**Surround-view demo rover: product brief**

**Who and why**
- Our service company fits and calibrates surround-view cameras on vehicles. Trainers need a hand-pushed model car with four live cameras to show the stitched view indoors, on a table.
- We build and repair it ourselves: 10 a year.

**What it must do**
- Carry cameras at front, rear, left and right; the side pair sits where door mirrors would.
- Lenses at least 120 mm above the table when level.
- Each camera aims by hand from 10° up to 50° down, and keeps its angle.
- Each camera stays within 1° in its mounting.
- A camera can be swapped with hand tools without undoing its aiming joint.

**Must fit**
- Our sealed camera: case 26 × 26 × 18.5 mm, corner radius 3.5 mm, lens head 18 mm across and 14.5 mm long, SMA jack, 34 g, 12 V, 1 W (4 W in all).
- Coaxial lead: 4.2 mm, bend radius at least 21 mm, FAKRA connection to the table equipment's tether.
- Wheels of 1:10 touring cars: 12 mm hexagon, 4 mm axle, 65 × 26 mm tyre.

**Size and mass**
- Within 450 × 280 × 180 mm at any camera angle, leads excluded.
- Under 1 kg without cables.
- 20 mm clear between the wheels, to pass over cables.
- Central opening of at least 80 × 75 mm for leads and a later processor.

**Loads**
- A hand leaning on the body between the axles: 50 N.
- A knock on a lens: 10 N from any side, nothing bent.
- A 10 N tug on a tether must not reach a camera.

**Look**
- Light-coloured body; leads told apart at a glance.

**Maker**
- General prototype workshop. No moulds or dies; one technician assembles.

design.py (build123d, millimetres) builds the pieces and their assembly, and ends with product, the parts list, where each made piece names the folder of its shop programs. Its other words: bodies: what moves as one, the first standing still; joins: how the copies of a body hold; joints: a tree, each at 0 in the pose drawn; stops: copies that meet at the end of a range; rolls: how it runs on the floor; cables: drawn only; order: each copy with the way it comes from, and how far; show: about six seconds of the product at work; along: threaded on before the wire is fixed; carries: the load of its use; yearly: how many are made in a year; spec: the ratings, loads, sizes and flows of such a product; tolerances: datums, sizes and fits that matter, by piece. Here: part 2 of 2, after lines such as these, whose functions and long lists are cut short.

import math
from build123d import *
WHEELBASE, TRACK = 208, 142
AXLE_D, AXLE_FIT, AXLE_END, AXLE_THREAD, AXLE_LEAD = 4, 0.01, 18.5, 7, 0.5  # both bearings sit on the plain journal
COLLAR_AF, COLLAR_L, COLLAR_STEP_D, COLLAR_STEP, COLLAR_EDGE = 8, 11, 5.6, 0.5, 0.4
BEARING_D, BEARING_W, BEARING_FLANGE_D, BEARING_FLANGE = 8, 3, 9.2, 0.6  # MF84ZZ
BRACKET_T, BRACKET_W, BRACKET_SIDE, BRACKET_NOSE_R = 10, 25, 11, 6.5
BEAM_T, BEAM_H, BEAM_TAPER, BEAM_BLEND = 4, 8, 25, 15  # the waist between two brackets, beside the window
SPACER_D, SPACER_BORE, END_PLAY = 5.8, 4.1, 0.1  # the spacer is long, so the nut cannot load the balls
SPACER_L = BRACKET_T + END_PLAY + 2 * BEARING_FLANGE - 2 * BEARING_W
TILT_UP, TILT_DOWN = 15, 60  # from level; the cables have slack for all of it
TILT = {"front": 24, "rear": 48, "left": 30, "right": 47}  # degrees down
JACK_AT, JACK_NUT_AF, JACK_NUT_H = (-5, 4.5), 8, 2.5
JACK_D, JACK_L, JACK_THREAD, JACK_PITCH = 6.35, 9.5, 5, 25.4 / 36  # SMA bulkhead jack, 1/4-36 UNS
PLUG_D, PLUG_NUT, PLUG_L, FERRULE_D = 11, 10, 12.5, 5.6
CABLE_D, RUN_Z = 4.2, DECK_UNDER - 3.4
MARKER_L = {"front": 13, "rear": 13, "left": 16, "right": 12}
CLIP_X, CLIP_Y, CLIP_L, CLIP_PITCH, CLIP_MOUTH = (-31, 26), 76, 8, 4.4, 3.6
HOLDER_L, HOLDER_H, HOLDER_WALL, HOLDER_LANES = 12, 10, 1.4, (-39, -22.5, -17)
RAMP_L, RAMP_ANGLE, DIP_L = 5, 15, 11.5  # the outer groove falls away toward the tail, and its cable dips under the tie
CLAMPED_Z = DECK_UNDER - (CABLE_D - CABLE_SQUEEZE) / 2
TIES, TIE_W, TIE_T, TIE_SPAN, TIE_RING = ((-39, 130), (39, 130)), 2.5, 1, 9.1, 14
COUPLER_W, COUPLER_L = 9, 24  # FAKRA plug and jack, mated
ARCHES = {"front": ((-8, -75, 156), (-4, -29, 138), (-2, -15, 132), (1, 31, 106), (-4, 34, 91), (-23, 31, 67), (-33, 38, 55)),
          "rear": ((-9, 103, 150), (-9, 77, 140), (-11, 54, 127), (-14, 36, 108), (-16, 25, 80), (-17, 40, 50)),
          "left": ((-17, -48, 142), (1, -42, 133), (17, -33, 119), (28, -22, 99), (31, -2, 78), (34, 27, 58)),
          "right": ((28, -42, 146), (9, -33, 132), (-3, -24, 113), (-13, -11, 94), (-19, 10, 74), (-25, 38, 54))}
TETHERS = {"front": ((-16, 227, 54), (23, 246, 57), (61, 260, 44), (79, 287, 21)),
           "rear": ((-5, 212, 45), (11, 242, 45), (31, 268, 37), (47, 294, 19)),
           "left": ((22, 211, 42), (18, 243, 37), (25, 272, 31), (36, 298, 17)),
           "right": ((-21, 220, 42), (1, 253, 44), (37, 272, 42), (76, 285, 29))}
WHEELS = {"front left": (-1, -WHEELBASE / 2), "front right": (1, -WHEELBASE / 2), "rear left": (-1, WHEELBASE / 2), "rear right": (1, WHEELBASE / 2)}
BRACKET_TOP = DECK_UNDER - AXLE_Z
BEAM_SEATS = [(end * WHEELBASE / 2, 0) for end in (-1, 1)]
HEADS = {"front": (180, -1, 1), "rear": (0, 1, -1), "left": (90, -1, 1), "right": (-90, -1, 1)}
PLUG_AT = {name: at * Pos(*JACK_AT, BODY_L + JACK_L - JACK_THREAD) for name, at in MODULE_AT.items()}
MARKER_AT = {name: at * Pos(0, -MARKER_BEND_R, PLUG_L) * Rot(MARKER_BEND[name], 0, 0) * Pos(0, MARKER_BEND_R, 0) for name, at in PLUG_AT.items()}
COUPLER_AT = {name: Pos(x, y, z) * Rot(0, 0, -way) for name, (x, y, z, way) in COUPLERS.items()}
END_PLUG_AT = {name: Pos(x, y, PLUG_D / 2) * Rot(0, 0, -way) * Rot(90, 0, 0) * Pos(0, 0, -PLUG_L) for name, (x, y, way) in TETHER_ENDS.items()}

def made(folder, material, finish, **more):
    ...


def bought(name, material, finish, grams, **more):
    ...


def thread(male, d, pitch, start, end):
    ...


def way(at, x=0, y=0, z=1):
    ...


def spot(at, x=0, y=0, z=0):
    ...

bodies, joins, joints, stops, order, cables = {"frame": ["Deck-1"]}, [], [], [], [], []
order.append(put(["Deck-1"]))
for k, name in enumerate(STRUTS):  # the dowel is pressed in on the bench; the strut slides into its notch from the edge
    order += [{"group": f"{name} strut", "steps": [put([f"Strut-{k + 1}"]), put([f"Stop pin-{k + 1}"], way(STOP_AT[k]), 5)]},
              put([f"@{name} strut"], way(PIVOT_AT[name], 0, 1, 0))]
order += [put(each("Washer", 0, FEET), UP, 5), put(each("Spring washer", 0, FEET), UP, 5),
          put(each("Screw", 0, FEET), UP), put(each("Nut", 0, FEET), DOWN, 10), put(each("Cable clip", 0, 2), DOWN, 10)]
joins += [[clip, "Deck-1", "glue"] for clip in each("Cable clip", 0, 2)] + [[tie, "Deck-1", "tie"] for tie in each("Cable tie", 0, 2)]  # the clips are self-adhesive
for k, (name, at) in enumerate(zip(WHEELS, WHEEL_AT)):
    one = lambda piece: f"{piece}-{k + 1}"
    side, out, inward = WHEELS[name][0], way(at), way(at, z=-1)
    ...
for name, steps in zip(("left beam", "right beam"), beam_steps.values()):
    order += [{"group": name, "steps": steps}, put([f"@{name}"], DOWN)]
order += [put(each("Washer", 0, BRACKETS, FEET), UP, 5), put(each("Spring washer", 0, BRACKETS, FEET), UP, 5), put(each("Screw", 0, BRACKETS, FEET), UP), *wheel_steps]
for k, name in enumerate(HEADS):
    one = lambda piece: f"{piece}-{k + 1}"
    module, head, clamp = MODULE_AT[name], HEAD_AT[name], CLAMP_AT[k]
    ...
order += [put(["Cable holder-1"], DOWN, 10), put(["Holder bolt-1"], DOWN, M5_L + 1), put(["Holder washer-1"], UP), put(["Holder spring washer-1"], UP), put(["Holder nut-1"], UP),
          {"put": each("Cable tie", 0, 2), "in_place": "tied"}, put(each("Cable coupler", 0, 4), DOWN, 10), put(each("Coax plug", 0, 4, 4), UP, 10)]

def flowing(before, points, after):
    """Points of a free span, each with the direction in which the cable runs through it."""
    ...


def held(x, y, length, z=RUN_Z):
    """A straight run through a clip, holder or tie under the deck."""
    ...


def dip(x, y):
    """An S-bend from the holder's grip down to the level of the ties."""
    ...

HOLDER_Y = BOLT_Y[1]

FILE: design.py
UNDER_DECK = {"front": held(CLIP_X[0] - CLIP_PITCH, CLIP_Y, CLIP_L) + held(HOLDER_LANES[0], HOLDER_Y - RAMP_L / 2, HOLDER_L - RAMP_L, CLAMPED_Z)
                       + dip(HOLDER_LANES[0], HOLDER_Y + HOLDER_L / 2 - RAMP_L) + held(TIES[0][0], TIES[0][1] + TIE_RING, TIE_W),
              "right": held(CLIP_X[0], CLIP_Y, CLIP_L) + held(HOLDER_LANES[1], HOLDER_Y, HOLDER_L, CLAMPED_Z),
              "rear": held(CLIP_X[0] + CLIP_PITCH, CLIP_Y, CLIP_L) + held(HOLDER_LANES[2], HOLDER_Y, HOLDER_L, CLAMPED_Z),
              "left": held(CLIP_X[1], CLIP_Y, CLIP_L) + held(TIES[1][0], TIES[1][1] + TIE_RING, TIE_W)}

# Supply: the camera interface board on the table feeds each coax with 12 V through a choke, limited to 250 mA; a camera takes about 1 W.
#   12 V   tether -> coupler behind the tail -> camera lead -> the module, which has its own filter and converters; the shield is the return
# Sensors: each module sends FPD-Link III video, and takes its control, on that same coax.
# Nothing is driven, so there is no motor, brake, encoder or stop button.
for name in HEADS:
    start = [[f"{name} head", spot(at, z=z), way(at)] for at, z in ((PLUG_AT[name], PLUG_L), (MARKER_AT[name], 0), (MARKER_AT[name], MARKER_L[name]))]
    under, end = UNDER_DECK[name], ["frame", spot(END_PLUG_AT[name], z=PLUG_L), way(END_PLUG_AT[name], z=-1)]
    coupler_in, coupler_out = (["frame", spot(COUPLER_AT[name], y=y), way(COUPLER_AT[name], 0, 1, 0)] for y in (0, COUPLER_L))
    lead = [*start, *flowing(start[-1][1], ARCHES[name], under[0][1]), *under, coupler_in]
    tether = [coupler_out, *flowing(coupler_out[1], TETHERS[name], end[1]), end]
    cables += [{"d": CABLE_D, "finish": "#45464a rubber", "through": through} for through in (lead, tether)]

BEARING = "flanged ball bearing MF84ZZ 4 x 8 x 3"
# A catalogue surround-view camera, whose sizes set the housing's seat
CAMERA = "FPD-Link III camera module, 2 megapixels, 190 degree fisheye, SMA bulkhead jack, power over coax 12 V 1 W"
MARKER = "heat-shrink cable marker sleeve 4.8, cut to length"

product = {
    "name": "Surround-view camera demo rover",
    "yearly": 10,
    "pieces": {
        "Deck": made("deck", "acrylic", "#f6f4ee plastic"),
        "Strut": made("strut", "steel C45", "black paint"),
        "Axle beam": made("axle_beam", "aluminium 6061-T6", "aluminium"),
        "Stub axle": made("stub_axle", "free-cutting steel 11SMnPb30", "zinc steel"),
        "Bearing spacer": made("bearing_spacer", "brass C360", "brass"),
        "Wheel hub": made("wheel_hub", "aluminium 6061-T6", "aluminium"),
        "Rim": made("rim", "PA12", "white plastic"),
        "Head bracket": made("head_bracket", "stainless steel 304", "stainless steel"),
        "Housing": made("housing", "ABS", "#f1eed8 plastic"),  # the set screw is done up finger-tight, to about 100 N
        "Front housing": made("front_housing", "ABS", "#f1eed8 plastic"),
        "Cable holder": made("cable_holder", "ABS", "#f1eed8 plastic"),
        "Tyre": bought("treaded tyre 65 x 26 for 1:10 touring cars", "rubber", "#2e2e30 rubber", 19),
        "Foam insert": bought("tyre foam insert for 1:10 touring cars", "foam", "grey foam", 1.5),
        "Bearing outer ring": bought(BEARING, "steel", "steel", 0.45),
        "Bearing inner ring": bought(BEARING, "steel", "steel", 0.2),
        "Shim": bought("shim washer 4 x 6 x 1", "stainless steel", "stainless steel", 0.12),
        "Camera module": bought(CAMERA, "aluminium", "#3a3634 anodised", 24),
        "Lens barrel": bought(CAMERA, "aluminium", "#18181a plastic", 6),
        "Lens front element": bought(CAMERA, "glass", "clear", 1.2),
        "Coax jack": bought(CAMERA, "brass", "chrome", 3, threads=[thread(True, JACK_D, JACK_PITCH, (0, 0, JACK_NUT_H), (0, 0, JACK_L))]),
        "Coax plug": bought("SMA coaxial crimp plug 50 ohm with thumb nut", "brass", "chrome", 5, threads=[thread(False, JACK_D, JACK_PITCH, (0, 0, 0), (0, 0, JACK_THREAD))]),
        **{f"{colour.capitalize()} cable marker": bought(MARKER, "plastic", f"{colour} plastic", 0.1) for colour in ("red", "yellow", "white", "green")},
        "Cable coupler": bought("FAKRA inline coaxial connector pair 50 ohm, code Z, crimped", "plastic", "#1f8f86 plastic", 5),
        "Cable clip": bought("self-adhesive cable clip 13 x 4.4", "PA6", "black plastic", 0.5),
        "Cable tie": bought("double-loop cable tie 2.5 mm", "PA6", "black plastic", 0.3),
        "Screw": {"bought": "ISO7045 M4x12"},
        "Washer": {"bought": "ISO7089 M4"},
        "Spring washer": {"bought": "DIN137 M4", "finish": "zinc steel"},
        "Nut": {"bought": "ISO4032 M4"},
        "Lock nut": {"bought": "ISO10511 M4"},
        "Stop pin": {"bought": "ISO2338 2x4", "finish": "blackened steel"},
        "Insert": {"bought": "INSERT M3x5"},
        "Roof insert": {"bought": "INSERT M5x6"},
        "Housing screw": {"bought": "ISO7045 M3x6"},
        "Set screw": {"bought": "ISO4026 M5x8", "finish": "blackened steel"},
        "Holder bolt": {"bought": "ISO4017 M5x30"},
        "Holder washer": {"bought": "ISO7089 M5"},
        "Holder spring washer": {"bought": "DIN137 M5", "finish": "zinc steel"},
        "Holder nut": {"bought": "ISO4032 M5"},
    },
    "bodies": bodies,
    "joins": joins,
    "joints": joints,
    "stops": stops,
    "rolls": {"along": [0, -1, 0], "wheels": [[f"{name} wheel", f"Tyre-{k + 1}"] for k, name in enumerate(WHEELS)]},
    "cables": cables,
    "order": order,
    "show": [{"move": {f"{name} tilt": -tilt for name, tilt in TILT.items()}, "seconds": 1},
             {"move": {f"{name} tilt": aim - TILT[name] for name, aim in zip(TILT, (45, TILT_DOWN, TILT_DOWN, TILT_DOWN))}, "seconds": 1.5},
             {"move": {f"{name} tilt": 0 for name in TILT}, "seconds": 1},
             {"move": {"roll": 220}, "seconds": 1.8}, {"move": {"roll": 0}, "seconds": 1.8}],
    "carries": [{"on": ["Deck-1"], "newtons": 50}],  # a hand that presses on it
    "tolerances": {
        "Axle beam": {"general": "ISO 2768-mK", "datums": [[0, BRACKET_TOP, BEAM_T / 2], [WHEELBASE / 2, BRACKET_TOP / 2, BRACKET_T]],
                      "features": [*({"at": [x, y, BRACKET_T / 2], "size": "JS7", "position": 0.1, "ra": 0.8} for x, y in BEAM_SEATS),
                                   {"at": [WHEELBASE / 2, BRACKET_TOP / 2, 0], "place": 0.03}]},
        "Stub axle": {"general": "ISO 2768-mK", "datums": [[COLLAR_STEP_D / 2 - 0.4, 0, -COLLAR_L / 2]],
                      "features": [{"at": [(AXLE_D - AXLE_FIT) / 2, 0, -COLLAR_L / 2 - BEARING_W], "size": "js7", "ra": 0.8}]},
        "Bearing spacer": {"general": "ISO 2768-mK", "datums": [[SPACER_D / 2 - 0.4, 0, 0]], "features": [{"at": [SPACER_D / 2 - 0.4, 0, SPACER_L], "place": 0.02}]}},
    "spec": {"grams": 750, "volts": 12, "watts": 4},
}
